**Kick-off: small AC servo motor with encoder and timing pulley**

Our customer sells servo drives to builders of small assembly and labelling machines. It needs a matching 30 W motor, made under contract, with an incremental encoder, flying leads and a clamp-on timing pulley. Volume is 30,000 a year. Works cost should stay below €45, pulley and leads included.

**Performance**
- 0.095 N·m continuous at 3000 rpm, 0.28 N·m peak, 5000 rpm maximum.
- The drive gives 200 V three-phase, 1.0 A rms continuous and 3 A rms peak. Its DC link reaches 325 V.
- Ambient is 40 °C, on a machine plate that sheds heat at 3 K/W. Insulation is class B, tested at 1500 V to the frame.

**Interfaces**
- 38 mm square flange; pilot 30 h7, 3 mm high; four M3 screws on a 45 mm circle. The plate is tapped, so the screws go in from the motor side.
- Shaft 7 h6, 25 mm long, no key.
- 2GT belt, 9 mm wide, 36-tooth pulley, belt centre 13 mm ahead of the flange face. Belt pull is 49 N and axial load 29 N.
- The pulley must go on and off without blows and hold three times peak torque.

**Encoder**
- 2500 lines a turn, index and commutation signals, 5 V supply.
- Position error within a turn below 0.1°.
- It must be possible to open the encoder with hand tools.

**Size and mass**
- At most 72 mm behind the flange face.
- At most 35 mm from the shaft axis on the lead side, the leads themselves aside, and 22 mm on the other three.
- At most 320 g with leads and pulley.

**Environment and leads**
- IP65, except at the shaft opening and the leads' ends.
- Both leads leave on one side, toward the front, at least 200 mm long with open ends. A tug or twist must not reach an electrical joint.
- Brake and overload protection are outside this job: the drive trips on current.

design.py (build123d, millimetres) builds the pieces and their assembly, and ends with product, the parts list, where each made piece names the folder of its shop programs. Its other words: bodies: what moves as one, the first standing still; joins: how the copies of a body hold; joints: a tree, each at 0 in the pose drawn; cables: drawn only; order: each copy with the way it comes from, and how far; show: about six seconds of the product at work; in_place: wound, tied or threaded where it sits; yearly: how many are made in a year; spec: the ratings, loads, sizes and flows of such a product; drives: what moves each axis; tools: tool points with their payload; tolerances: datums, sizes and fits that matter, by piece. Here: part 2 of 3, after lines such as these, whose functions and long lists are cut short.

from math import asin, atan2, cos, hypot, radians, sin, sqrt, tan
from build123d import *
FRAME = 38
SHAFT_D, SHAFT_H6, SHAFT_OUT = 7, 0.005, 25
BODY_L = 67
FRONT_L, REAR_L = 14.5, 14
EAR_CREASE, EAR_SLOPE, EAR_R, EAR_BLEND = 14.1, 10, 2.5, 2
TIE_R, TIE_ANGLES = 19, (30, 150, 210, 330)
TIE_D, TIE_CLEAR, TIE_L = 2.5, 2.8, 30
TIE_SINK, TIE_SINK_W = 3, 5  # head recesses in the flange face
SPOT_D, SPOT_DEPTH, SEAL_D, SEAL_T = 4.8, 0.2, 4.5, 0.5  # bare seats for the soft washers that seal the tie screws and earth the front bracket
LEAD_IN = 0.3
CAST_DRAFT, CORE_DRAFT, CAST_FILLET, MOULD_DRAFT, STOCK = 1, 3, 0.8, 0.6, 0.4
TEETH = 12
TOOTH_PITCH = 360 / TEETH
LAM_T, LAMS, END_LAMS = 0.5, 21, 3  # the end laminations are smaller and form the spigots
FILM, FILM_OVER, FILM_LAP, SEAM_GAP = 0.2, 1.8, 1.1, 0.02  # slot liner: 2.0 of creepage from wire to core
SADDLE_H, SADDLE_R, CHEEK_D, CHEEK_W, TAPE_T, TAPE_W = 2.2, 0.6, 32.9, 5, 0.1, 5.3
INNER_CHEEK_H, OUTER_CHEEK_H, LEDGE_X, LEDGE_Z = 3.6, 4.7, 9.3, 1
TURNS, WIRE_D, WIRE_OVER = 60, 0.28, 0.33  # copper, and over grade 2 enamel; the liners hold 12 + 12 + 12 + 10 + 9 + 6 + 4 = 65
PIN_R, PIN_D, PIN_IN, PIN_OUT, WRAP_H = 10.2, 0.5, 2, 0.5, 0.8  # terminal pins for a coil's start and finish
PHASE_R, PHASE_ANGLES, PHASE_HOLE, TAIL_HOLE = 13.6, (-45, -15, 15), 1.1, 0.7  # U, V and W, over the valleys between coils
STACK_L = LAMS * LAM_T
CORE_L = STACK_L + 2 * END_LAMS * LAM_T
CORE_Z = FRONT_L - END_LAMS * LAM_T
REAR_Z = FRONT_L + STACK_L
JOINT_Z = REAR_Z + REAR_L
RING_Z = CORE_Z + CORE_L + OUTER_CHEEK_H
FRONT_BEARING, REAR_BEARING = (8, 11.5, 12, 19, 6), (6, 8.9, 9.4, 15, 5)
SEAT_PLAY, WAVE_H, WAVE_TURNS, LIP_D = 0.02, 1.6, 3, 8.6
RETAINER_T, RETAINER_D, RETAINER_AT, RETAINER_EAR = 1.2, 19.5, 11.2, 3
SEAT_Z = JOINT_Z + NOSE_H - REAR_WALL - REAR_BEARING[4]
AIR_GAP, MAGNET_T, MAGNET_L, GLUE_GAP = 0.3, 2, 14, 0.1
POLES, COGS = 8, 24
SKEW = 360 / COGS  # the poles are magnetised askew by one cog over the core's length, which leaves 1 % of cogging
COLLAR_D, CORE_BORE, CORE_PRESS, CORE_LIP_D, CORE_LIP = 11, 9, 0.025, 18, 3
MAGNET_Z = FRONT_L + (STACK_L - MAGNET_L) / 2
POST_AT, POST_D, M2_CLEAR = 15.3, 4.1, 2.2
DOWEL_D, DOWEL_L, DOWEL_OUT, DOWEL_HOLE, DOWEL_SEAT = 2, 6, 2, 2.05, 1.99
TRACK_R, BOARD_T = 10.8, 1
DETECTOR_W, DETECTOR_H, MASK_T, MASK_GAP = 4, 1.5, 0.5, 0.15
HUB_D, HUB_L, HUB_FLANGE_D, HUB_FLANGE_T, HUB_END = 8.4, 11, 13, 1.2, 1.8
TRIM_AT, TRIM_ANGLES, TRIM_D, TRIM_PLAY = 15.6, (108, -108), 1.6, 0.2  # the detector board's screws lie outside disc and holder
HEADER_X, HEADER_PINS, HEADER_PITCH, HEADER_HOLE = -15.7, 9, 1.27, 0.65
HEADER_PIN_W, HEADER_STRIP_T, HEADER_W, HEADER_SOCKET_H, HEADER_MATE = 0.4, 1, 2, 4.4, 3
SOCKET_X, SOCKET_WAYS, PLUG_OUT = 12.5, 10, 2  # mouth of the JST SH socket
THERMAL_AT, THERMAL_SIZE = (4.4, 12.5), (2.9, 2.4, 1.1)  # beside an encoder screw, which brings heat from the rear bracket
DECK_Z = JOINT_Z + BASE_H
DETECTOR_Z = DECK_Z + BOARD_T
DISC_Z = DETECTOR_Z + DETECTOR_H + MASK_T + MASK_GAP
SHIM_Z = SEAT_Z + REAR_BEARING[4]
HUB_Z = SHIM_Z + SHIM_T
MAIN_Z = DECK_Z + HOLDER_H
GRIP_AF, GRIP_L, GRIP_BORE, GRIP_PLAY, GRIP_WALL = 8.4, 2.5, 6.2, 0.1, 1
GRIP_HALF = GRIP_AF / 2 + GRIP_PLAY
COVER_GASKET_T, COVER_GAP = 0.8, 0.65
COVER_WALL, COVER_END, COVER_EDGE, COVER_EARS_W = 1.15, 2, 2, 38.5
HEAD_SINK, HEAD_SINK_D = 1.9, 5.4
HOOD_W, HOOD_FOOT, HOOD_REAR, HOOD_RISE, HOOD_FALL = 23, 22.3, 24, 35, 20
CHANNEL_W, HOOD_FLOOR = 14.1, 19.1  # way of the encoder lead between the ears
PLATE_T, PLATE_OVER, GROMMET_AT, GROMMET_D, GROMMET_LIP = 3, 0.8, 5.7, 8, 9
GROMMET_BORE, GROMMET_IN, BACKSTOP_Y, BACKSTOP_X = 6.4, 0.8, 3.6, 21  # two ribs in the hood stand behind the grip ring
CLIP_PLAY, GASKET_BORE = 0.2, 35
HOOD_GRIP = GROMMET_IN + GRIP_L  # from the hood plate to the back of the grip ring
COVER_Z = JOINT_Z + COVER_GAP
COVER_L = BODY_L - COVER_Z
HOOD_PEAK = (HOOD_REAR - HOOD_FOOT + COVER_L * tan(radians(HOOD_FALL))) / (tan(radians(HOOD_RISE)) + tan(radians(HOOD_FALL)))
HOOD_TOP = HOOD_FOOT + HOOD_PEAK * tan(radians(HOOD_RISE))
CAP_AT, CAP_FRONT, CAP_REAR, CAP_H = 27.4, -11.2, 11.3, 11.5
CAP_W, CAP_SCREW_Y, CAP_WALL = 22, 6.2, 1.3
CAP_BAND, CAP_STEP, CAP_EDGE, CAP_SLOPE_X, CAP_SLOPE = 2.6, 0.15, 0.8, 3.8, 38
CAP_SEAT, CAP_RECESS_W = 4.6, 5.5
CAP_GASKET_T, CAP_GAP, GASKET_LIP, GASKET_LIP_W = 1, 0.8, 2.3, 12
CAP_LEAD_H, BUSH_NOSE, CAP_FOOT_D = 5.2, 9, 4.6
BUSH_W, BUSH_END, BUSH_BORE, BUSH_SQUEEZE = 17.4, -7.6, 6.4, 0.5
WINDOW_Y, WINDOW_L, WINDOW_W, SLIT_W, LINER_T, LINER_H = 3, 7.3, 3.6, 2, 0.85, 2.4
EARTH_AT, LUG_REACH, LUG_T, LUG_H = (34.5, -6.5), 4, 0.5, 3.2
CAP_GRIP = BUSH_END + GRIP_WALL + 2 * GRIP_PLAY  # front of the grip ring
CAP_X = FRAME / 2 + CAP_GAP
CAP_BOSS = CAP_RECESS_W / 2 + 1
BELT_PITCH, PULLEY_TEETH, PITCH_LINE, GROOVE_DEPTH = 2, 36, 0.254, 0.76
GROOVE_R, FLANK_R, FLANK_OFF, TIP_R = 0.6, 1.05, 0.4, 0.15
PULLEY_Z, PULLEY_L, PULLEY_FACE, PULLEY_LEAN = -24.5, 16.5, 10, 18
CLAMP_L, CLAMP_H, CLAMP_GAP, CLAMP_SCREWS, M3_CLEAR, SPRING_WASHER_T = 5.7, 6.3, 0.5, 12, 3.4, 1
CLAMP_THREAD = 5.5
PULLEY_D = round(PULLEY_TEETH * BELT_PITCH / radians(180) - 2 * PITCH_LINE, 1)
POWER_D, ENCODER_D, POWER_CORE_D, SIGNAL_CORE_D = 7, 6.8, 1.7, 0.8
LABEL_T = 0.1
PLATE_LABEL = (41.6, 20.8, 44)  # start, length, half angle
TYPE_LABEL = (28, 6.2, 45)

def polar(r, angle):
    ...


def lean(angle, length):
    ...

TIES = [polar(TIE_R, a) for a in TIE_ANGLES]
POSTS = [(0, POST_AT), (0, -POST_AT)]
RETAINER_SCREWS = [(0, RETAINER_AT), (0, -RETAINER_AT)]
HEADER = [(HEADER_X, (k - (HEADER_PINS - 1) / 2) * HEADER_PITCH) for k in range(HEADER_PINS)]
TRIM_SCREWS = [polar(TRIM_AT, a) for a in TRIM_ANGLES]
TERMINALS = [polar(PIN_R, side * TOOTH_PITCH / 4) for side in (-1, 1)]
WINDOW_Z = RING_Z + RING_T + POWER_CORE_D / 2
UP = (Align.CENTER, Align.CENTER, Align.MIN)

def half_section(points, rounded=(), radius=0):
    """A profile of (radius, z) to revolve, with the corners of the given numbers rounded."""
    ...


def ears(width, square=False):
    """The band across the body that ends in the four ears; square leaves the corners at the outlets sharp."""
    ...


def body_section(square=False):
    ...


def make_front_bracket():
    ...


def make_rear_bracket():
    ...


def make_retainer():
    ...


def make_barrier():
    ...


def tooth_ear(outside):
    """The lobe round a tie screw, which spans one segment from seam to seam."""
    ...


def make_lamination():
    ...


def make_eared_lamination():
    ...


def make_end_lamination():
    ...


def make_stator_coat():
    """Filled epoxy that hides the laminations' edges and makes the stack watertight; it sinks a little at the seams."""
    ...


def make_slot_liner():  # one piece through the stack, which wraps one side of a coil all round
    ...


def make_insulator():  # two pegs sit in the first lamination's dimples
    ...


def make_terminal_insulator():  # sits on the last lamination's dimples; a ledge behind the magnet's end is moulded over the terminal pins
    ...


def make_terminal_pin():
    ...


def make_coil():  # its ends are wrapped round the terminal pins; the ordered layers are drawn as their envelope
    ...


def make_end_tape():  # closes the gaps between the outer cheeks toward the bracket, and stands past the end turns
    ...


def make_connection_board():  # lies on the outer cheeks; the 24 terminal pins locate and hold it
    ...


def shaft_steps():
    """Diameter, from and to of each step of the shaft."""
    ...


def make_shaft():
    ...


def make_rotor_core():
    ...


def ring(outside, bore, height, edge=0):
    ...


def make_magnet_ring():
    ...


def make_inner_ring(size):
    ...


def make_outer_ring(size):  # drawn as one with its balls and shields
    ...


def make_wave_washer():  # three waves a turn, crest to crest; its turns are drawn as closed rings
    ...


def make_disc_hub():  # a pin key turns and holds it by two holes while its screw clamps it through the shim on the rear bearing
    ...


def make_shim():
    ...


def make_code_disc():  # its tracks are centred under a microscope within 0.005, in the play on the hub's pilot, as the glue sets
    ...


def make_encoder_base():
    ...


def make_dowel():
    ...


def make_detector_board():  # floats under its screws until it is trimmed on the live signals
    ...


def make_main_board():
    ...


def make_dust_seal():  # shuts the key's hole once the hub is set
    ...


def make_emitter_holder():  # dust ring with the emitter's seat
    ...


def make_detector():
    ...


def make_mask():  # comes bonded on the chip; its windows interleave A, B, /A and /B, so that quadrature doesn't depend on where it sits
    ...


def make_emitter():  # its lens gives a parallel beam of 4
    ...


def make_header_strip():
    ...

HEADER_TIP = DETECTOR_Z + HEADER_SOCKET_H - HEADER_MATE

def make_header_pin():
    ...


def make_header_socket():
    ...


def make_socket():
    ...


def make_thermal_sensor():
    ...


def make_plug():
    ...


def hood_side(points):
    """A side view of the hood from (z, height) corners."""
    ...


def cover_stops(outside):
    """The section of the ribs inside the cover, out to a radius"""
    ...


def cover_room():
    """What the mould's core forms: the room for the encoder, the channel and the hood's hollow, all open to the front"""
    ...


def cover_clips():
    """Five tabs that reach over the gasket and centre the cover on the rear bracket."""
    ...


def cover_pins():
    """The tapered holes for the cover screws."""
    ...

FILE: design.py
def make_encoder_cover():
    seat, end_r = COVER_L - HEAD_SINK, FRAME / 2 - lean(MOULD_DRAFT, COVER_L)
    with BuildPart() as hood:
        with BuildSketch():
            with Locations((EAR_CREASE, 0)):
                Rectangle(FRAME / 2, HOOD_W, align=(Align.MIN, Align.CENTER))
        extrude(amount=COVER_L, taper=MOULD_DRAFT)
        extrude(hood_side([(0, 0), (COVER_L, 0), (COVER_L, HOOD_REAR), (0, HOOD_REAR + lean(HOOD_FALL, COVER_L))]), amount=HOOD_W, both=True, mode=Mode.INTERSECT)
        fillet([e for e in hood.edges() if abs(e.center().Z - COVER_L) < 0.01 and e.center().X > HOOD_REAR - 0.01], 1.2)
        extrude(hood_side([(0, HOOD_FOOT), (2 * HOOD_PEAK, 2 * HOOD_TOP - HOOD_FOOT), (0, FRAME)]), amount=HOOD_W, both=True, mode=Mode.SUBTRACT)
    with BuildPart() as cover:
        revolve(half_section([(0, 0), (FRAME / 2, 0), (end_r, COVER_L), (0, COVER_L)], (2,), COVER_EDGE), Axis.Z)
        extrude(ears(COVER_EARS_W, square=True), amount=seat, taper=MOULD_DRAFT)
        add(hood.part)
        fillet([e for e in cover.edges() if e.length > seat / 2 and abs(abs(e.center().X) - EAR_CREASE) < 0.5 and abs(e.center().Y) > HOOD_W / 2 + 0.5], EAR_BLEND)
        with BuildSketch(Plane.XY.offset(seat)):
            for x, y in TIES:
                SlotCenterPoint((x, y * 1.3), (x, y), HEAD_SINK_D)
        extrude(amount=HEAD_SINK, mode=Mode.SUBTRACT)
        add(cover_room(), mode=Mode.SUBTRACT)
        add(cover_clips())
        extrude(cover_stops(GASKET_BORE / 2 - 0.1), amount=-COVER_GAP)
        add(cover_pins(), mode=Mode.SUBTRACT)
    return cover.part


def along_hood(z, x):
    """A point of the cover's side view in the hood plate's own frame: up the slope, and out of it."""
    a = radians(HOOD_RISE)
    return z * cos(a) + (x - HOOD_FOOT) * sin(a), (x - HOOD_FOOT) * cos(a) - z * sin(a)


def make_hood_plate():
    top, inner = along_hood(HOOD_PEAK, HOOD_TOP)[0], HOOD_W / 2 - COVER_WALL - 0.15
    with BuildPart() as plate:
        with BuildSketch():
            with Locations((-PLATE_OVER - 1, 0)):
                Rectangle(top + PLATE_OVER + 2, HOOD_W - 0.1, align=(Align.MIN, Align.CENTER))
        extrude(amount=PLATE_T, taper=MOULD_DRAFT)
        face = [(-PLATE_OVER, 0), (top, 0), (top - PLATE_T / tan(radians(HOOD_RISE + HOOD_FALL)), PLATE_T), (lean(HOOD_RISE, PLATE_T) - PLATE_OVER, PLATE_T)]
        extrude(half_section(face), amount=HOOD_W, both=True, mode=Mode.INTERSECT)
        # A tongue closes the hood down to the gasket, and two ribs locate the plate
        for foot, half in ((HOOD_FLOOR + 0.1, inner), (FRAME / 2 - COVER_WALL, CHANNEL_W / 2 - 0.1)):
            tongue = [(-PLATE_OVER, 0), (-PLATE_OVER, -PLATE_OVER / tan(radians(HOOD_RISE))), along_hood(0, foot), along_hood(1, foot), along_hood(1, HOOD_FOOT + lean(HOOD_RISE, 1))]
            extrude(half_section(tongue), amount=half, both=True)
        with BuildSketch():
            with Locations((0.5, inner - 0.5), (0.5, 0.5 - inner)):
                Rectangle(top - 3.5, 1, align=(Align.MIN, Align.CENTER))
        extrude(amount=-0.7)
        # Two jaws hold the grip ring's flats against twisting
        with BuildSketch():
            with Locations(*[(GROMMET_AT, side * (GRIP_HALF + GRIP_WALL * 0.75)) for side in (1, -1)]):
                Rectangle(GRIP_AF * 0.7, GRIP_WALL * 1.5)
        extrude(amount=HOOD_GRIP, dir=(0, 0, -1), taper=MOULD_DRAFT)
        with Locations((GROMMET_AT, 0)):
            Cylinder(GROMMET_D / 2, PLATE_T, align=UP, mode=Mode.SUBTRACT)
    return plate.part


def make_grommet():  # drawn free; the lead stretches it
    bore, waist, lip = GROMMET_BORE / 2, GROMMET_D / 2 + 0.1, GROMMET_LIP / 2
    with BuildPart() as grommet:
        revolve(half_section([(bore, -GROMMET_IN), (waist, -GROMMET_IN), (GRIP_HALF, 0), (waist, 0), (waist, PLATE_T), (lip, PLATE_T), (lip, PLATE_T + 1), (bore, PLATE_T + 1)], (6,), 0.7), Axis.Z)
    return grommet.part


def make_grip_ring():  # as crimped, its flats toward Y
    with BuildPart() as grip:
        with BuildSketch():
            RegularPolygon(GRIP_AF / 2, 6, major_radius=False)
            Circle(GRIP_BORE / 2, mode=Mode.SUBTRACT)
        extrude(amount=GRIP_L)
    return grip.part


def make_cover_gasket():
    with BuildPart() as gasket:
        with BuildSketch() as hole:
            Circle(GASKET_BORE / 2)
            with Locations(*TIES):
                Circle(EAR_R, mode=Mode.SUBTRACT)
            fillet([v for v in hole.vertices() if abs(v.Y) > 1], 0.6)
        with BuildSketch(mode=Mode.PRIVATE) as seal:
            add(body_section(square=True))
            add(hole.sketch_local, mode=Mode.SUBTRACT)
            with Locations(*TIES):
                Circle(TIE_CLEAR / 2, mode=Mode.SUBTRACT)
        extrude(seal.sketch, amount=COVER_GASKET_T)
    return gasket.part


# ---------------------------------------------------------------- power cap

CAP_SCREWS = [(0, CAP_SCREW_Y), (0, -CAP_SCREW_Y)]


def cap_plan(inset=0, sides=0):
    with BuildSketch() as plan:
        with Locations(((CAP_FRONT + CAP_REAR) / 2, 0)):
            RectangleRounded(CAP_REAR - CAP_FRONT - 2 * inset, CAP_W - 2 * (inset + sides), 1)
    return plan.sketch


def cap_slope(inset=0):
    return Plane(origin=(CAP_SLOPE_X, 0, CAP_H), z_dir=(sin(radians(CAP_SLOPE)), 0, cos(radians(CAP_SLOPE)))).offset(-inset)


def lead_arch(x, grow=0):
    """The arch in the cap's front wall, which the bush's nose fills."""
    with BuildSketch(Plane.YZ.offset(x)) as arch:
        with Locations((0, CAP_LEAD_H)):
            Circle(BUSH_NOSE / 2 + grow)
        flare = lean(2, CAP_LEAD_H)
        half = BUSH_NOSE / 2 + grow
        Polygon((-half - flare, 0), (half + flare, 0), (half, CAP_LEAD_H), (-half, CAP_LEAD_H), align=None)
    return arch.sketch


def cap_room():
    """What the mould's core forms: pockets for bush and grip ring, channel between the screw bosses and room for the earth lug"""
    front, back = CAP_GRIP - GRIP_PLAY, CAP_GRIP + GRIP_L + GRIP_PLAY
    with BuildPart() as room:
        with BuildSketch():
            add(cap_plan(CAP_WALL))
            for x, y in CAP_SCREWS:
                SlotCenterPoint((x, y * 1.6), (x, y), 2 * CAP_BOSS, mode=Mode.SUBTRACT)
        extrude(amount=CAP_H - CAP_WALL, taper=MOULD_DRAFT)
        split(bisect_by=cap_slope(CAP_WALL), keep=Keep.BOTTOM)
        fillet([e for e in room.edges() if min(v.Z for v in e.vertices()) > CAP_H / 3], 0.4)
        # A bulkhead takes the lead's pull, two cheeks its twist, and two shoulders its push
        with BuildSketch():
            with Locations((front, 0)):
                Rectangle(GRIP_WALL, CAP_W, align=(Align.MAX, Align.CENTER))
                Rectangle(back - front + GRIP_WALL, 2 * (GRIP_HALF + GRIP_WALL), align=(Align.MIN, Align.CENTER))
                Rectangle(back - front, 2 * (GRIP_HALF + 0.05), align=(Align.MIN, Align.CENTER), mode=Mode.SUBTRACT)
                Rectangle(CAP_W, 2 * (CAP_SCREW_Y - CAP_BOSS + 0.1), align=(Align.MIN, Align.CENTER), mode=Mode.SUBTRACT)
        extrude(amount=CAP_H, taper=-0.5, mode=Mode.SUBTRACT)
        extrude(lead_arch(BUSH_END - 0.5, (POWER_D - BUSH_NOSE) / 2 + GRIP_PLAY), amount=GRIP_WALL + 1, dir=(1, 0, 0))
    return room.part


def make_power_cap():
    with BuildPart() as cap:
        extrude(cap_plan(sides=CAP_STEP), amount=CAP_H, taper=MOULD_DRAFT)
        split(bisect_by=cap_slope(), keep=Keep.BOTTOM)
        fillet([e for e in cap.edges() if min(v.Z for v in e.vertices()) > CAP_H / 3], CAP_EDGE)
        extrude(cap_plan(), amount=CAP_BAND, taper=MOULD_DRAFT)
        with BuildSketch(Plane.XY.offset(CAP_SEAT)):
            for x, y in CAP_SCREWS:
                SlotCenterPoint((x, y * 1.6), (x, y), CAP_RECESS_W)
        extrude(amount=CAP_H, taper=-MOULD_DRAFT, mode=Mode.SUBTRACT)
        add(cap_room(), mode=Mode.SUBTRACT)
        extrude(lead_arch(CAP_FRONT), amount=CAP_WALL + 0.5, dir=(1, 0, 0), mode=Mode.SUBTRACT)
        # Feet pass the gasket and stand on the pad
        with Locations(*[(x, y, -CAP_GAP) for x, y in CAP_SCREWS]):
            Cylinder(CAP_FOOT_D / 2, CAP_GAP, align=UP)
            Cylinder(TIE_CLEAR / 2, CAP_GAP + CAP_SEAT, align=UP, mode=Mode.SUBTRACT)
    return cap.part


def make_lead_bush():  # drawn free; the cap squeezes it on the lead
    start = CAP_FRONT + CAP_WALL + 0.1
    with BuildPart() as bush:
        extrude(lead_arch(CAP_FRONT, 0.15), amount=start - CAP_FRONT, dir=(1, 0, 0))
        with BuildSketch(Plane.YZ.offset(start)) as block:
            Rectangle(BUSH_W, CAP_H - CAP_WALL + BUSH_SQUEEZE, align=(Align.CENTER, Align.MIN))
            fillet(block.vertices().group_by(Axis.Y)[-1], 2)
        extrude(amount=BUSH_END - start)
        with BuildSketch(Plane.YZ.offset(CAP_FRONT)):
            with Locations((0, CAP_LEAD_H)):
                Circle(BUSH_BORE / 2)
        extrude(amount=-CAP_FRONT, mode=Mode.SUBTRACT)
    return bush.part


def gasket_saddle():
    """Fills the hollows between the stator's round and its ears, so that the cap's whole rim is backed."""
    axis, outside = (CAP_GAP + CAP_GASKET_T) / 2 - CAP_X, FRAME - 0.3
    with BuildPart() as saddle:
        with BuildSketch(Plane(origin=(FRONT_L - CAP_AT, 0, axis), x_dir=(0, 0, 1), z_dir=(1, 0, 0))):
            with Locations((FRAME / 2, 0)):
                Rectangle(4, FRAME)
            Circle(outside / 2, mode=Mode.SUBTRACT)
            for angle in (TIE_ANGLES[0], TIE_ANGLES[-1]):
                add(tooth_ear(outside), rotation=angle, mode=Mode.SUBTRACT)
        extrude(amount=STACK_L + 0.1)
        extrude(cap_plan(), amount=-2, mode=Mode.INTERSECT)
    return saddle.part


def make_cap_gasket():
    with BuildPart() as gasket:
        with BuildSketch():
            add(cap_plan())
            with Locations((CAP_FRONT, 0)):
                RectangleRounded(2 * GASKET_LIP, GASKET_LIP_W, 1.5)
            with Locations((EARTH_AT[0] - CAP_AT, EARTH_AT[1] + 1.2)):
                RectangleRounded(5.6, LUG_REACH + 4.3, 2, mode=Mode.SUBTRACT)
        extrude(amount=CAP_GASKET_T)
        add(gasket_saddle())
        with Locations(*CAP_SCREWS):
            Cylinder(CAP_FOOT_D / 2 + 0.15, 4, mode=Mode.SUBTRACT)
        # A collar lines the bracket's window, so that the phases don't chafe
        for wall, mode in ((0, Mode.ADD), (LINER_T, Mode.SUBTRACT)):
            with BuildSketch(Plane.XY.offset(CAP_GASKET_T)):
                with Locations((WINDOW_Z - CAP_AT, WINDOW_Y)):
                    SlotOverall(WINDOW_L - 2 * wall, WINDOW_W - 2 * wall, rotation=90)
            extrude(amount=-CAP_GASKET_T - LINER_H, mode=mode)
    return gasket.part


def make_earth_lug():
    with BuildPart() as lug:
        with BuildSketch():
            Circle(2.5)
            SlotCenterPoint((0, LUG_REACH / 2), (0, LUG_REACH), 2.5)
            Circle(1.35, mode=Mode.SUBTRACT)
        extrude(amount=LUG_T)
        with BuildSketch(Plane.XY.offset(LUG_T)):
            with Locations((0, LUG_REACH)):
                Circle(1.2)
                Circle(POWER_CORE_D / 2, mode=Mode.SUBTRACT)
        extrude(amount=LUG_H - LUG_T)
    return lug.part


# ---------------------------------------------------------------- pulley

CLAMP_HOLES = [(CLAMP_SCREWS / 2, CLAMP_L / 2), (-CLAMP_SCREWS / 2, CLAMP_L / 2)]


def pulley_pitch():
    """One pitch of the pulley, its groove on X: a round floor, two flatter flanks and rounded tips."""
    rim = PULLEY_D / 2
    floor = Vector(rim - GROOVE_DEPTH + GROOVE_R, 0)
    flank = floor + Vector(sqrt((FLANK_R - GROOVE_R) ** 2 - FLANK_OFF**2), -FLANK_OFF)
    # The tip's arc touches the flank and the rim
    reach = (flank.length**2 + (rim - TIP_R) ** 2 - (FLANK_R + TIP_R) ** 2) / (2 * flank.length)
    way = flank.normalized()
    tip = way * reach + Vector(-way.Y, way.X) * sqrt((rim - TIP_R) ** 2 - reach**2)
    root, knee, crest = (flank + (floor - flank).normalized() * FLANK_R, flank + (tip - flank).normalized() * FLANK_R, tip.normalized() * rim)
    with BuildSketch() as pitch:
        with BuildLine():
            RadiusArc((rim - GROOVE_DEPTH, 0), root, GROOVE_R)
            RadiusArc(root, knee, FLANK_R)
            RadiusArc(knee, crest, -TIP_R)
            RadiusArc(crest, polar(rim, 180 / PULLEY_TEETH), -rim)
            Polyline(polar(rim, 180 / PULLEY_TEETH), (0, 0), (rim - GROOVE_DEPTH, 0))
        make_face()
        mirror(about=Plane.XZ)
    return pitch.sketch


def pulley_section():
    """The toothed bar from which the pulley is cut."""
    with BuildSketch() as section:
        with PolarLocations(0, PULLEY_TEETH):
            add(pulley_pitch())
    return section.sketch


def make_pulley():
    with BuildPart() as pulley:
        extrude(pulley_section(), amount=PULLEY_L)
        bore, tip = SHAFT_D / 2, PULLEY_D / 2
        revolve(half_section([(0, 0), (bore, 0), (bore, PULLEY_L - LEAD_IN), (bore + LEAD_IN, PULLEY_L), (0, PULLEY_L)]), Axis.Z, mode=Mode.SUBTRACT)
        revolve(half_section([(tip - LEAD_IN, PULLEY_L), (tip + LEAD_IN, PULLEY_L - 2 * LEAD_IN), (tip + LEAD_IN, PULLEY_L)]), Axis.Z, mode=Mode.SUBTRACT)
        Box(PULLEY_D + 1, PULLEY_D, PULLEY_L - PULLEY_FACE, align=(Align.CENTER, Align.MIN, Align.MIN), mode=Mode.SUBTRACT)
        with BuildSketch(Plane.XZ):
            with Locations(*CLAMP_HOLES):
                Circle(1.5)
        extrude(amount=CLAMP_THREAD, mode=Mode.SUBTRACT)
        with BuildSketch(Plane.XZ):
            with Locations(*CLAMP_HOLES):
                Circle(1.25)
        extrude(amount=CLAMP_THREAD + 0.9, mode=Mode.SUBTRACT)
    return pulley.part


def clamp_section():
    with BuildSketch() as section:
        Circle(PULLEY_D / 2)
        with Locations((0, CLAMP_GAP)):
            Rectangle(PULLEY_D, CLAMP_H - CLAMP_GAP, align=(Align.CENTER, Align.MIN), mode=Mode.INTERSECT)
        Circle(SHAFT_D / 2, mode=Mode.SUBTRACT)
    return section.sketch


def make_half_clamp():
    with BuildPart() as clamp:
        extrude(clamp_section(), amount=CLAMP_L)
        with BuildSketch(Plane.XZ):
            with Locations(*CLAMP_HOLES):
                Circle(M3_CLEAR / 2)
        extrude(amount=-CLAMP_H, mode=Mode.SUBTRACT)
    return clamp.part


# ---------------------------------------------------------------- screws, labels and what sits on the leads


def shank(d, length):
    return [(0, -length), (0.38 * d, -length), (d / 2, 0.12 * d - length), (d / 2, 0)]


def make_socket_screw(d, length):
    head, key = {1.6: (3, 1.5), 2.5: (4.5, 2), 3: (5.5, 2.5)}[d]
    with BuildPart() as screw:
        revolve(half_section([*shank(d, length), (head / 2, 0), (head / 2, 0.9 * d), (head / 2 - 0.08 * d, d), (0, d)]), Axis.Z)
        with BuildSketch(Plane.XY.offset(d)):
            RegularPolygon(key / 2, 6, major_radius=False)
        extrude(amount=-0.55 * d, mode=Mode.SUBTRACT)
    return screw.part


def make_pan_screw(d, length, head, height, washers=0):
    """Cross-recessed pan head; washers is the height of the captive washers under it."""
    top = washers + height
    with BuildPart() as screw:
        revolve(half_section([*shank(d, length), (head / 2, 0), (head / 2, top), (0, top)], (5,), 0.6 * height), Axis.Z)
        if washers:
            Cylinder(d, washers / 2, align=UP)
        with BuildSketch(Plane.XY.offset(top)):
            Rectangle(0.5 * head, 0.12 * head)
            Rectangle(0.12 * head, 0.5 * head)
        extrude(amount=-0.6 * height, mode=Mode.SUBTRACT)
    return screw.part


def make_sealing_washer():
    return ring(SEAL_D, TIE_D, SEAL_T)


def make_spring_washer():
    with BuildPart() as washer:
        add(ring(5.6, 3.1, SPRING_WASHER_T))
        Box(3, 0.3, SPRING_WASHER_T, align=(Align.MIN, Align.CENTER, Align.MIN), mode=Mode.SUBTRACT)
    return washer.part


def label(size, first, last):
    """A film wrapped on the body between two radii, centred on X."""
    _, length, half = size
    with BuildPart() as film:
        revolve(half_section([(first, 0), (first + LABEL_T, 0), (last + LABEL_T, length), (last, length)]).rotate(Axis.Z, -half), Axis.Z, 2 * half)
    return film.part


def make_rating_plate():
    radius = lambda z: FRAME / 2 - lean(MOULD_DRAFT, z - COVER_Z)
    return label(PLATE_LABEL, radius(PLATE_LABEL[0]), radius(PLATE_LABEL[0] + PLATE_LABEL[1]))


def make_type_label():
    radius = lambda z: FRAME / 2 - lean(CAST_DRAFT, JOINT_Z + STOCK - z)
    return label(TYPE_LABEL, radius(TYPE_LABEL[0]), radius(TYPE_LABEL[0] + TYPE_LABEL[1]))


POWER_SLEEVE, ENCODER_SLEEVE = (POWER_D, 14, 25, 4.6), (ENCODER_D, 7.5, 16, 4.8)  # lead, length on it, whole length, bore on the cores


def make_sleeve(size):
    lead, on, length, cores = size
    inside = [(lead / 2, 0), (lead / 2, on), (cores / 2, on + 2.5), (cores / 2, length)]
    with BuildPart() as sleeve:
        revolve(half_section([*inside, *[(r + 0.7, z) for r, z in inside[::-1]]], (5, 6), 2), Axis.Z)
    return sleeve.part


def make_power_marker():
    with BuildPart() as marker:
        with BuildSketch():
            SlotOverall(13, 10)
        extrude(amount=2.2, both=True)
        fillet(marker.edges().filter_by(Axis.Z, reverse=True), 1.2)
        Cylinder(POWER_D / 2, 5, mode=Mode.SUBTRACT)
    return marker.part


TIE_BAND, TIE_HEAD = (0.8, 2.5), (5, 4.4, 3.8)


def make_cable_tie():
    with BuildPart() as tie:
        with Locations((ENCODER_D / 2, 0)):
            Box(*TIE_HEAD, align=(Align.MIN, Align.CENTER, Align.CENTER))
        fillet(tie.edges(), 0.6)
        Cylinder(ENCODER_D / 2 + TIE_BAND[0], TIE_BAND[1])
        Cylinder(ENCODER_D / 2, TIE_HEAD[2], mode=Mode.SUBTRACT)
    return tie.part


def make_encoder_marker():
    with BuildPart() as marker:
        with Locations((-0.6, 0)):
            Cylinder(4.8, 4.2)
        fillet(marker.edges().filter_by(GeomType.CIRCLE), 0.6)
        Cylinder(ENCODER_D / 2, 5, mode=Mode.SUBTRACT)
    return marker.part


# ---------------------------------------------------------------- places

AXIS_H = FRAME / 2
MOTOR = Plane(origin=(0, 0, AXIS_H), x_dir=(0, 1, 0), z_dir=(1, 0, 0)).location
FLIP = Rot(X=180)
TIE_SEAT = TIE_SINK + SPOT_DEPTH - SEAL_T


def at(z, x=0, y=0, turn=0):
    return MOTOR * Pos(x, y, z) * Rot(Z=turn)


def on_pad(x, y, height):
    return Plane(origin=(x, height, AXIS_H - y), x_dir=(1, 0, 0), z_dir=(0, 1, 0)).location


def on_lead(point, heading, side=0):
    """Z along a lead that lies level at this heading, X to its left."""
    return Plane(origin=point, x_dir=(*polar(1, heading + 90), 0), z_dir=(*polar(1, heading), 0)).location * Rot(Z=side)


HOOD = Plane(origin=(COVER_Z, HOOD_FOOT, AXIS_H), x_dir=(*polar(1, HOOD_RISE), 0), z_dir=(*polar(1, HOOD_RISE + 90), 0)).location
CAP = on_pad(CAP_AT, 0, CAP_X)
PULLEY = at(PULLEY_Z, turn=-PULLEY_LEAN)
CLAMP_SEATS = [PULLEY * Pos(x, CLAMP_H, z) * Rot(X=-90) for x, z in CLAMP_HOLES]
TOOTH_ANGLES = [k * TOOTH_PITCH for k in range(TEETH)]
PLAIN_ANGLES = [a for a in TOOTH_ANGLES if a not in TIE_ANGLES]
LAYERS = [FRONT_L + k * LAM_T for k in range(LAMS)]
END_LAYERS = [z + k * LAM_T for z in (CORE_Z, REAR_Z) for k in range(END_LAMS)]
POWER_MARK, POWER_END = ((-102, -27, 12), -57), ((-99.3, -30.5, 12), -47)
ENCODER_MARK, ENCODER_TIE, ENCODER_END = ((-69.3, -72.2, 5), -33), ((-64.1, -74.9, 5), -20), ((-60.3, -75.9, 5), -8)

if __name__ == "__main__":
    lamination, eared_lamination, end_lamination = make_lamination(), make_eared_lamination(), make_end_lamination()
    insulator, terminal_insulator, terminal_pin, slot_liner = make_insulator(), make_terminal_insulator(), make_terminal_pin(), make_slot_liner()
    coil, end_tape, grip_ring, spring_washer, sealing_washer = make_coil(), make_end_tape(), make_grip_ring(), make_spring_washer(), make_sealing_washer()
    tie_screw, clamp_screw = make_socket_screw(TIE_D, TIE_L), make_socket_screw(3, 12)
    cover_screw, cap_screw = make_pan_screw(2.5, 30, 4.5, 1.7), make_pan_screw(2.5, 8, 4.5, 1.7)
    retainer_screw, encoder_screw = make_pan_screw(2, 4.5, 3.5, 1.3, washers=0.5), make_pan_screw(2, 20, 4, 1.6)
    detector_screw, header_pin = make_socket_screw(TRIM_D, 5), make_header_pin()
    assembly = Compound(children=[
        at(0) * make_front_bracket(),  # Front bracket-1
        at(REAR_Z) * make_rear_bracket(),  # Rear bracket-1
        *[at(z, turn=a) * lamination for a in PLAIN_ANGLES for z in LAYERS],  # Lamination
        *[at(z, turn=a) * eared_lamination for a in TIE_ANGLES for z in LAYERS],  # Eared lamination
        *[at(z, turn=a) * end_lamination for a in TOOTH_ANGLES for z in END_LAYERS],  # End lamination
        *[at(CORE_Z, turn=a) * FLIP * insulator for a in TOOTH_ANGLES],  # Insulator
        *[at(CORE_Z + CORE_L, turn=a) * terminal_insulator for a in TOOTH_ANGLES],  # Terminal insulator
        *[at(CORE_Z + CORE_L + INNER_CHEEK_H - PIN_IN, turn=a) * Pos(x, y) * terminal_pin for a in TOOTH_ANGLES for x, y in TERMINALS],  # Terminal pin
        *[at(CORE_Z + CORE_L / 2, turn=a) * side * slot_liner for a in TOOTH_ANGLES for side in (Location(), FLIP)],  # Slot liner
        *[at(CORE_Z + CORE_L / 2, turn=a) * coil for a in TOOTH_ANGLES],  # Stator coil
        *[at(z) * end_tape for z in (CORE_Z - TAPE_W, CORE_Z + CORE_L)],  # End tape
        at(FRONT_L) * make_stator_coat(),  # Stator coat-1
        at(RING_Z) * make_connection_board(),  # Connection board-1
        *[at(TIE_SEAT, x, y) * sealing_washer for x, y in TIES],  # Sealing washer
        *[at(TIE_SEAT, x, y) * FLIP * tie_screw for x, y in TIES],  # Tie screw
        at(0) * make_shaft(),  # Shaft-1
        at(MAGNET_Z - CORE_LIP) * make_rotor_core(),  # Rotor core-1
        at(MAGNET_Z) * make_magnet_ring(),  # Rotor magnet-1
        at(0) * make_inner_ring(FRONT_BEARING),  # Front bearing inner ring-1
        at(0) * make_outer_ring(FRONT_BEARING),  # Front bearing outer ring-1
        at(SEAT_Z) * make_inner_ring(REAR_BEARING),  # Rear bearing inner ring-1
        at(SEAT_Z) * make_outer_ring(REAR_BEARING),  # Rear bearing outer ring-1
        at(-WAVE_H) * make_wave_washer(),  # Wave washer-1
        at(SEAT_Z - RETAINER_T) * make_retainer(),  # Bearing retainer-1
        at(SEAT_Z - RETAINER_T - FILM) * make_barrier(),  # Barrier-1
        *[at(JOINT_Z, x, y) * retainer_screw for x, y in RETAINER_SCREWS],  # Retainer screw
        at(JOINT_Z) * make_encoder_base(),  # Encoder base-1
        at(JOINT_Z - DOWEL_OUT, POST_AT) * make_dowel(),  # Dowel-1
        at(DECK_Z) * make_detector_board(),  # Detector board-1
        at(DETECTOR_Z, -TRACK_R) * make_detector(),  # Photodetector-1
        at(DETECTOR_Z + DETECTOR_H, -TRACK_R) * make_mask(),  # Mask-1
        at(DETECTOR_Z, HEADER_X) * make_header_socket(),  # Header socket-1
        at(MAIN_Z - HEADER_STRIP_T, HEADER_X) * make_header_strip(),  # Header strip-1
        *[at(HEADER_TIP, x, y) * header_pin for x, y in HEADER],  # Header pin
        *[at(DETECTOR_Z, x, y) * detector_screw for x, y in TRIM_SCREWS],  # Detector screw
        at(SHIM_Z) * make_shim(),  # Gap shim-1

        at(HUB_Z) * make_disc_hub(),  # Disc hub-1
        at(DISC_Z) * make_code_disc(),  # Code disc-1
        at(HUB_Z + HUB_L) * make_socket_screw(2.5, 8),  # Hub screw-1
        at(DECK_Z) * make_emitter_holder(),  # Emitter holder-1
        at(MAIN_Z, -TRACK_R) * FLIP * make_emitter(),  # Emitter-1
        at(MAIN_Z) * make_main_board(),  # Encoder board-1
        at(MAIN_Z + BOARD_T) * make_dust_seal(),  # Dust seal-1
        at(MAIN_Z + BOARD_T, SOCKET_X) * make_socket(),  # Encoder socket-1
        at(MAIN_Z + BOARD_T, SOCKET_X) * make_plug(),  # Encoder plug-1
        at(MAIN_Z + BOARD_T, *THERMAL_AT) * make_thermal_sensor(),  # Temperature sensor-1
        *[at(MAIN_Z + BOARD_T, x, y) * encoder_screw for x, y in POSTS],  # Encoder screw
        at(JOINT_Z + (COVER_GAP - COVER_GASKET_T) / 2) * make_cover_gasket(),  # Cover gasket-1
        at(COVER_Z) * make_encoder_cover(),  # Encoder cover-1
        HOOD * make_hood_plate(),  # Hood plate-1
        HOOD * Pos(GROMMET_AT, 0) * make_grommet(),  # Grommet-1
        *[at(BODY_L - HEAD_SINK, x, y) * cover_screw for x, y in TIES],  # Cover screw
        on_pad(*EARTH_AT, FRAME / 2) * make_earth_lug(),  # Earth lug-1
        on_pad(*EARTH_AT, FRAME / 2 + LUG_T) * make_pan_screw(2.5, 4, 4.5, 1.7, washers=1),  # Earth screw-1
        CAP * Pos(Z=-(CAP_GAP + CAP_GASKET_T) / 2) * make_cap_gasket(),  # Cap gasket-1
        CAP * make_lead_bush(),  # Lead bush-1
        CAP * Pos(CAP_GRIP, 0, CAP_LEAD_H) * Rot(Y=90) * grip_ring,  # Grip ring-1
        HOOD * Pos(GROMMET_AT, 0, -HOOD_GRIP) * grip_ring,  # Grip ring-2
        CAP * make_power_cap(),  # Power cap-1
        *[CAP * Pos(x, y, CAP_SEAT) * cap_screw for x, y in CAP_SCREWS],  # Cap screw
        PULLEY * make_pulley(),  # Pulley-1
        PULLEY * make_half_clamp(),  # Half clamp-1
        *[seat * spring_washer for seat in CLAMP_SEATS],  # Spring washer
        *[seat * Pos(Z=SPRING_WASHER_T) * clamp_screw for seat in CLAMP_SEATS],  # Clamp screw
        at(PLATE_LABEL[0], turn=90) * make_rating_plate(),  # Rating plate-1
        at(TYPE_LABEL[0], turn=90) * make_type_label(),  # Type label-1
        on_lead(*POWER_END) * make_sleeve(POWER_SLEEVE),  # Power sleeve-1
        on_lead(*ENCODER_END) * make_sleeve(ENCODER_SLEEVE),  # Encoder sleeve-1
        on_lead(*POWER_MARK) * make_power_marker(),  # Power marker-1
        on_lead(*ENCODER_MARK) * make_encoder_marker(),  # Encoder marker-1
        on_lead(*ENCODER_TIE) * make_cable_tie(),  # Cable tie-1
    ])

# ---------------------------------------------------------------- leads


def smooth(points, first, last):
    """Cable stations through these points, each heading from the one before to the one after."""
    spots = [Vector(p) for p in points]
    ways = [Vector(first), *[(b - a).normalized() + (c - b).normalized() for a, b, c in zip(spots, spots[1:], spots[2:])], Vector(last)]
    return [["housing", list(p), list(w.normalized())] for p, w in zip(spots, ways)]


def station(place, x=0, y=0, z=0, way=1):
    """A cable station in a piece's own frame, heading along its Z."""
    spot = (place * Pos(x, y, z)).position
    return ["housing", list(spot), list((place * Pos(x, y, z + way)).position - spot)]


def inside(place, heading):
    """A cable station in the motor's own frame."""
    (x, y, z), (u, v, w) = place, Vector(heading).normalized()
    return ["housing", [z, x, AXIS_H + y], [w, u, v]]


JACKET_END, LEAD_Y = CAP_AT + CAP_GRIP + GRIP_L, CAP_X + CAP_LEAD_H
POWER_PATH = [(CAP_AT + CAP_FRONT, LEAD_Y, AXIS_H), (5, 31, 19), (-5, 44, 19), (-20, 51.5, 19), (-40, 52, 19), (-60, 43.5, 17), (-82.5, 28, 15), (-98.5, 8.5, 13), (-106, -14, 12)]
ENCODER_PATH = [(29.5, 39.7, 18), (6.5, 48, 15), (-16, 47, 10), (-39, 38, 6), (-62, 17.5, 4), (-80, -11, 3.5), (-89, -36, 3.5), (-83, -57.5, 4)]
power_lead = [["housing", [JACKET_END, LEAD_Y, AXIS_H], [-1, 0, 0]], *smooth(POWER_PATH, (-1, 0, 0), (-0.1, -1, 0)),
              station(on_lead(*POWER_MARK)), station(on_lead(*POWER_END), z=1), station(on_lead(*POWER_END), z=POWER_SLEEVE[1])]
encoder_lead = [station(HOOD, GROMMET_AT, z=-HOOD_GRIP), station(HOOD, GROMMET_AT, z=PLATE_T + 1), *smooth(ENCODER_PATH, (-0.85, 0.53, -0.08), (0.5, -0.87, 0.04)),
                station(on_lead(*ENCODER_MARK)), station(on_lead(*ENCODER_END)), station(on_lead(*ENCODER_END), z=ENCODER_SLEEVE[1])]

# U, V, W and earth: colour, place in the sleeve (left, high), and cut end
POWER_CORES = [("red", (1, 1), (-63.5, -54.3, 12.9)), ("white", (1, -1), (-63, -55, 10.6)), ("black", (-1, -1), (-62, -56.8, 11.1)), ("#7a9a1c", (-1, 1), (-61, -55.2, 13.6))]
CORE_STEP = POWER_CORE_D / 2 + 0.03
# Under the cap: place in the jacket (outward, across). U, V and W run unbroken through the window to their pads; earth ends in its lug
CORE_PLACES = [(1, -1), (-1, -1), (-1, 1), (1, 1)]
power_cores = []
for k, ((colour, (left, high), tip), (out, across)) in enumerate(zip(POWER_CORES, CORE_PLACES)):
    x, y = LEAD_Y + out * CORE_STEP, across * CORE_STEP
    within = [inside((x, y, z), (0, 0, 1)) for z in (JACKET_END, CAP_AT)]
    if k < 3:
        lane = (k - 1) * 2 * CORE_STEP - WINDOW_Y
        pad = polar(PHASE_R, PHASE_ANGLES[k])
        within += [inside((depth, lane, WINDOW_Z), (-1, 0, 0)) for depth in (CAP_X, FRAME / 2 - LINER_H + 0.5)] + [inside((*pad, WINDOW_Z), (-0.3, k - 1, 0))]
    else:
        within += [station(on_pad(*EARTH_AT, FRAME / 2), y=LUG_REACH, z=z, way=-1) for z in (LUG_H, LUG_H - 1.5)]
    outside = [station(on_lead(*POWER_END), left * CORE_STEP, high * CORE_STEP, z) for z in (POWER_SLEEVE[1], POWER_SLEEVE[2])] + [["housing", list(tip), [1, -0.05, 0]]]
    power_cores += [{"d": POWER_CORE_D, "finish": f"{colour} plastic", "through": way} for way in (within, outside)]

# Pins 1 to 10 of the socket, from its -Y end: 5 V, 0 V, A, /A, B, /B, Z, /Z, RX, /RX
SIGNAL_COLOURS = ["white", "black", "red", "#d08aa0", "green", "blue", "yellow", "orange", "#203a5a", "#3a2a4a"]
# 65 mm of the cores lie in a loop behind the board, five abreast in two layers, so that the cover stands 50 mm off while the plug is handled: place, heading and the way across
LOOP_Z, PLUG_Z = BODY_L - COVER_END - 1.5, MAIN_Z + BOARD_T + 1.35
SERVICE_LOOP = [((19.4, 0.5, 51.5), (0, 0.2, 1), (0, 1, -0.2)), ((19.4, 3, 59), (0, 0.2, 1), (0, 1, -0.2)), ((15, 4, LOOP_Z), (-1, 0.2, 0), (0.2, 1, 0)), ((6, 6, LOOP_Z), (-1, 0, 0), (0, 1, 0)),
                ((0, 0, LOOP_Z), (0, -1, 0), (-1, 0, 0)), ((6, -6, LOOP_Z - 0.5), (1, 0, 0), (0, -1, 0)), ((14, -2.5, LOOP_Z - 0.7), (1, 0.3, 0), (0.3, -1, 0))]
signal_cores = []
for k, colour in enumerate(SIGNAL_COLOURS):
    way, deep = (SOCKET_WAYS - 1) / 2 - k, (-1) ** (k + 1) * (SIGNAL_CORE_D + 0.05) / 2
    across = way * (SIGNAL_CORE_D + 0.05) / 2
    within = [station(HOOD, GROMMET_AT + deep, -across, -HOOD_GRIP, way=-1)]
    for place, heading, side in SERVICE_LOOP:
        side = Vector(side).normalized()
        within.append(inside(Vector(place) + side * across + side.cross(Vector(heading).normalized()) * deep, heading))
    within += [inside((SOCKET_X + PLUG_OUT + 2.8, -0.8 * way - 0.7, PLUG_Z + 2.7), (0, 0, -1)), inside((SOCKET_X + PLUG_OUT, -way, PLUG_Z), (-1, 0, 0))]
    x, y = polar(1.7, 75 + k * 360 / SOCKET_WAYS)
    end = on_lead(*ENCODER_END)
    outside = [station(end, x, y, z) for z in (ENCODER_SLEEVE[1], ENCODER_SLEEVE[2])] + [station(end * Pos(x + 2.6, y, ENCODER_SLEEVE[2] + 7 + k % 3 * 0.8) * Rot(Y=30))]
    signal_cores += [{"d": SIGNAL_CORE_D, "finish": f"{colour} plastic", "through": run} for run in (within, outside)]

# ---------------------------------------------------------------- product

FORE, AFT, OUT, TOP = [-1, 0, 0], [1, 0, 0], [0, 1, 0], [0, 0, 1]
HOOD_WAY, CLAMP_WAY = [*polar(1, HOOD_RISE + 90), 0], [0, *polar(1, 90 - PULLEY_LEAN)]
PAINT, SHELL = "#d9d8c4 paint", "#d8d6bd plastic"
STACKER = "long pin header 1 x 9, 1.27 pitch, 1 A, 105 C"
SENSOR = "phased-array opto encoder chip with bonded reticle for a 26 disc of 2500 lines: A, B, Z, U, V, W, differential scanning, comparators with hysteresis, 400 kHz, emitter regulator, 5 V 8 mA, 120 C, clear DFN-8 4 x 4"


def copies(name, count, first=0):
    return [f"{name}-{first + k + 1}" for k in range(count)]


def put(names, way=None, travel=30):
    return {"put": [names] if isinstance(names, str) else names, **({"from": way, "travel": travel} if way else {})}


def stack(k):
    """The laminations of tooth k, from front to rear."""
    angle, ends = TOOTH_ANGLES[k], copies("End lamination", 2 * END_LAMS, 2 * END_LAMS * k)
    name, angles = ("Eared lamination", TIE_ANGLES) if angle in TIE_ANGLES else ("Lamination", PLAIN_ANGLES)
    return ends[:END_LAMS] + copies(name, LAMS, LAMS * angles.index(angle)) + ends[END_LAMS:]


stator_joins, tooth_groups = [], []
for k, angle in enumerate(TOOTH_ANGLES):
    sheets, front, rear, winding = stack(k), f"Insulator-{k + 1}", f"Terminal insulator-{k + 1}", f"Stator coil-{k + 1}"
    liners, pins = copies("Slot liner", 2, 2 * k), copies("Terminal pin", 2, 2 * k)
    stator_joins += [[a, b, "press"] for a, b in zip(sheets, sheets[1:])]  # the dimples, closed in the die
    stator_joins += [[sheets[n], stack(k - 1)[n], "weld"] for n in (END_LAMS, -END_LAMS - 1)]  # the laser seam to the next tooth runs the whole stack, on a mandrel in the bore; its two ends are listed
    stator_joins += [[front, sheets[0], "glue"], [rear, sheets[-1], "glue"]]  # impregnating varnish
    stator_joins += [[winding, former, "tie"] for former in (front, rear, *liners)]
    stator_joins += [join for pin in pins for join in ([rear, pin, "overmould"], [winding, pin, "solder"], [pin, "Connection board-1", "solder"])]
    tooth_groups.append({"group": f"terminals {k + 1}", "steps": [put(pins), put(rear, FORE, 5)]})  # in the mould
    tooth_groups.append({"group": f"tooth {k + 1}", "steps": [
        put(sheets[0]), *[put(sheet, AFT, 2) for sheet in sheets[1:]], put(front, FORE, 8), put(f"@terminals {k + 1}", AFT, 8),
        *[put(liner, [0, *polar(1, angle + side)], 6) for liner, side in zip(liners, (90, -90))], {"put": [winding], "in_place": "wound"}]})


def made(folder, material, finish):
    return {"folder": folder, "material": material, "finish": finish}


def bought(name, material, finish, grams, **more):
    return {"bought": name, "material": material, "finish": finish, "grams": grams, **more}


def male(length, d=2.5, pitch=0.45):
    return [{"male": True, "d": d, "pitch": pitch, "from": [0, 0, 0], "to": [0, 0, -length]}]


def fit(seat, size, under, over):
    """A round seat, given as its drawn diameter, from and to, held between two limits on its nominal size."""
    drawn, start, end = seat
    return {"at": [drawn / 2, 0, (start + end) / 2], "size": [round(size + limit - drawn, 3) for limit in (under, over)]}


output_end, front_journal, *_, rear_journal, hub_stub = shaft_steps()

product = {
    "name": "30 W AC servo motor, 38 frame, with encoder and timing pulley",
    "yearly": 30000,
    "pieces": {
        "Front bracket": made("front_bracket", "aluminium A380", PAINT),
        "Rear bracket": made("rear_bracket", "aluminium A380", PAINT),
        "Lamination": made("lamination", "electrical steel M400-50A", "steel"),
        "Eared lamination": made("eared_lamination", "electrical steel M400-50A", "steel"),
        "End lamination": made("end_lamination", "electrical steel M400-50A", "steel"),
        "Insulator": made("insulator", "PBT-GF30 V0", "white plastic"),
        "Terminal insulator": made("terminal_insulator", "PBT-GF30 V0", "white plastic"),
        "Terminal pin": bought("tinned coil former pin 0.5 x 4.4", "phosphor bronze", "tin", 0.008),
        "Slot liner": made("slot_liner", "PET", "#e8e4d0 plastic"),
        "Stator coil": bought(f"enamelled copper winding wire {WIRE_D}, grade 2, class F, {TURNS} turns, 0.78 ohm, 1 A", "copper", "copper", 1.59),
        "End tape": bought(f"self-adhesive polyester insulating tape {TAPE_W} x 0.05, class B, two turns", "PET", "yellow plastic", 0.07),
        "Stator coat": bought("two-part epoxy sealing resin, rolled on the stack and cured, 0.15 thick", "resin", "#d6d5ba paint", 0.31),
        "Connection board": made("connection_board", "FR4", "green plastic"),
        "Tie screw": bought(f"hexagon socket head cap screw M2.5x{TIE_L}", "steel", "blackened steel", 1.4, threads=male(TIE_L)),
        "Sealing washer": bought("soft copper sealing washer 2.5 x 4.5 x 0.5, tinned, captive on its screw", "copper", "tin", 0.05),
        "Shaft": made("shaft", "steel C45", "blackened steel"),
        "Rotor core": made("rotor_core", "free-cutting steel 11SMnPb30", "steel"),
        "Rotor magnet": bought(f"radially oriented NdFeB ring magnet N38SH, {POLES} poles skewed by {SKEW:g} degrees, 19.4 x 15.4 x {MAGNET_L}, nickel plated", "neodymium", "nickel", 11.4),
        "Front bearing inner ring": {"bought": "BEARING 698"},
        "Front bearing outer ring": {"bought": "BEARING 698"},
        "Rear bearing inner ring": {"bought": "BEARING 696"},
        "Rear bearing outer ring": {"bought": "BEARING 696"},
        "Wave washer": bought("three-turn wave spring for a 19 bearing, 3.0 free, 30 N at 1.6", "spring steel", "blackened steel", 0.65, flexible=True),
        "Bearing retainer": made("bearing_retainer", "steel DC01", "zinc steel"),
        "Barrier": made("barrier", "PET", "#e8e4d0 plastic"),
        "Retainer screw": bought("JIS B1188 pan head screw M2x5 with captive spring washer", "steel", "zinc steel", 0.2, threads=male(4.5, 2, 0.4)),
        "Encoder base": made("encoder_base", "aluminium A380", "aluminium"),
        "Dowel": {"bought": f"ISO2338 {DOWEL_D}x{DOWEL_L}"},
        "Detector board": made("detector_board", "FR4", "green plastic"),
        "Photodetector": bought(SENSOR, "epoxy", "dark grey plastic", 0.05),
        "Mask": bought(SENSOR, "glass", "clear", 0.02),
        "Header socket": bought("socket strip 1 x 9, 1.27 pitch, 4.4 high, 1 A, 105 C", "PA6", "black plastic", 0.2),
        "Header strip": bought(STACKER, "PA6", "black plastic", 0.03),
        "Header pin": bought(STACKER, "phosphor bronze", "gold", 0.013),
        "Detector screw": {"bought": "ISO4762 M1.6x5"},
        "Gap shim": bought("precision shim ring 5 x 8 x 0.4", "stainless steel 304", "stainless steel", 0.1),
        "Disc hub": made("disc_hub", "aluminium 6061-T6", "aluminium"),
        "Code disc": bought("chromium-on-glass code disc 26 x 9 x 1, 2500 lines, index and 8-pole commutation tracks", "glass", "clear", 1.2),
        "Hub screw": {"bought": "ISO4762 M2.5x8"},
        "Emitter holder": made("emitter_holder", "PPS-GF40", "black plastic"),
        "Emitter": bought("point-source infrared emitter diode with collimating lens, +-2 degrees, TO-46, 850 nm, 50 mA, 125 C", "glass", "clear", 0.3),
        "Encoder board": made("encoder_board", "FR4", "green plastic"),
        "Dust seal": bought("self-adhesive polyester dot 11.5", "PET", "black plastic", 0.015),
        "Encoder socket": bought("JST SM10B-SRSS-TB socket, 10 ways, 1 A", "PA6", "white plastic", 0.2),
        "Encoder plug": bought("JST SHR-10V-S keyed plug, 10 ways, 1 A", "PBT-GF30", "white plastic", 0.15),
        "Temperature sensor": bought("digital temperature sensor, 5 V, -40 to 125 C, SOT-23", "epoxy", "dark grey plastic", 0.01),
        "Encoder screw": {"bought": "ISO7045 M2x20"},
        "Cover gasket": made("cover_gasket", "rubber NBR", "#5a4c2c rubber"),
        "Encoder cover": made("encoder_cover", "PBT-GF30 V0", SHELL),
        "Hood plate": made("hood_plate", "PBT-GF30 V0", SHELL),
        "Grommet": bought("cable grommet 6.4 bore for an 8 hole in a 3 wall", "rubber NBR", "black rubber", 0.1),
        "Cover screw": bought("JIS B1111 pan head screw M2.5x30", "steel", "blackened steel", 1.3, threads=male(30)),
        "Earth lug": bought("upright crimp ring terminal M2.5, 0.5 mm2, tinned", "copper", "tin", 0.14),
        "Earth screw": bought("JIS B1188 pan head screw M2.5x5 with captive spring and plain washer", "steel", "zinc steel", 0.4, threads=male(4)),
        "Grip ring": bought("crimp sleeve for a 7 cable, 2.5 long, crimped to a hexagon of 8.4", "brass", "tin", 0.65),
        "Cap gasket": made("cap_gasket", "rubber NBR", "#5a4c2c rubber"),
        "Lead bush": made("lead_bush", "rubber NBR", "black rubber"),
        "Power cap": made("power_cap", "PBT-GF30 V0", SHELL),
        "Cap screw": bought("JIS B1111 pan head screw M2.5x8", "steel", "blackened steel", 0.45, threads=male(8)),
        "Pulley": made("pulley", "aluminium 6061-T6", "aluminium"),
        "Half clamp": made("half_clamp", "aluminium 6061-T6", "aluminium"),
        "Spring washer": bought("DIN 7980 spring lock washer M3", "stainless steel 304", "stainless steel", 0.1),
        "Clamp screw": {"bought": "ISO4762 M3x12", "finish": "stainless steel"},
        "Rating plate": bought("self-adhesive metallised polyester label 21 x 29", "PET", "aluminium", 0.08),
        "Type label": bought("self-adhesive label tape 6 x 30", "PET", "#e6e8ea plastic", 0.03),
        "Power sleeve": bought("heat-shrink tube 9/4.5 x 25", "polyolefin", "black rubber", 0.4),
        "Encoder sleeve": bought("heat-shrink tube 9/4.5 x 16", "polyolefin", "black rubber", 0.3),
        "Power marker": bought("oval cable marker ring for a 7 lead", "PVC", "white plastic", 0.3),
        "Encoder marker": bought("cable marker ring for a 7 lead", "PVC", "white plastic", 0.2),
        "Cable tie": bought("cable tie 2.5, trimmed", "PA6", "black plastic", 0.15),
    },
    "bodies": {
        "housing": ["Rear bracket-1"],
        "rotor": ["Shaft-1", "Rotor core-1", "Rotor magnet-1", "Front bearing inner ring-1", "Rear bearing inner ring-1", "Gap shim-1", "Disc hub-1", "Code disc-1", "Hub screw-1",
                  "Pulley-1", "Half clamp-1", *copies("Spring washer", 2), *copies("Clamp screw", 2)],
    },
    # Threadlocker secures the tie, retainer, encoder, detector, hub and cover screws, and seals the cap screws;
    # anaerobic sealant fills what stays open between the stator's bare faces and the brackets, and varnish covers its soldered joints. These films aren't drawn
    "joins": [
        *stator_joins,
        ["Stator coat-1", "Lamination-9", "glue"],  # it sticks to every lamination; one is listed
        ["Rotor core-1", "Shaft-1", "press"], ["Rotor magnet-1", "Rotor core-1", "glue"],  # toughened epoxy, cured at 60 C, so that the warm core doesn't burst the ring
        ["Front bearing inner ring-1", "Shaft-1", "press"], ["Rear bearing inner ring-1", "Shaft-1", "press"],
        ["Dowel-1", "Encoder base-1", "press"], ["Code disc-1", "Disc hub-1", "glue"], ["Dust seal-1", "Encoder board-1", "glue"],
        ["Barrier-1", "Bearing retainer-1", "glue"], ["End tape-1", "Insulator-1", "glue"], ["End tape-2", "Terminal insulator-1", "glue"],  # the tape sticks to every cheek; one is listed
        ["Photodetector-1", "Detector board-1", "solder"], ["Header socket-1", "Detector board-1", "solder"], *[[pin, "Encoder board-1", "solder"] for pin in copies("Header pin", HEADER_PINS)],
        ["Emitter-1", "Encoder board-1", "solder"], ["Encoder socket-1", "Encoder board-1", "solder"], ["Temperature sensor-1", "Encoder board-1", "solder"],
        ["Encoder plug-1", "Encoder socket-1", "press"],  # the plug's friction lock, undone by hand
        ["Hood plate-1", "Encoder cover-1", "glue"],  # epoxy, which also seals the hood
        ["Rating plate-1", "Encoder cover-1", "glue"], ["Type label-1", "Rear bracket-1", "glue"],
    ],
    "joints": [{"name": "shaft", "type": "hinge", "on": "housing", "moves": "rotor", "at": [0, 0, AXIS_H], "axis": AFT}],
    # 4 x 60 turns a phase link 0.0137 Wb, skew included: 0.116 N m at 1.0 A rms and 0.34 at 3 A, or 0.108 and 0.32 with a warm magnet; 5000 rpm at most
    # At 0.095 N m the winding loses 6.3 W cold and 9.3 W hot: on a mount of 3 K/W at 40 C the frame reaches 73 C, the encoder 80 C and the winding 91 C
    "drives": [{"joint": "shaft", "by": ["Stator coil-1", "Rotor magnet-1"], "rated": 0.095, "peak": 0.28, "speed": 30000, "brake": False}],
    "tools": [{"on": "Pulley-1", "at": [PULLEY_Z + PULLEY_L - PULLEY_FACE / 2, 0, AXIS_H], "payload_kg": 5}],
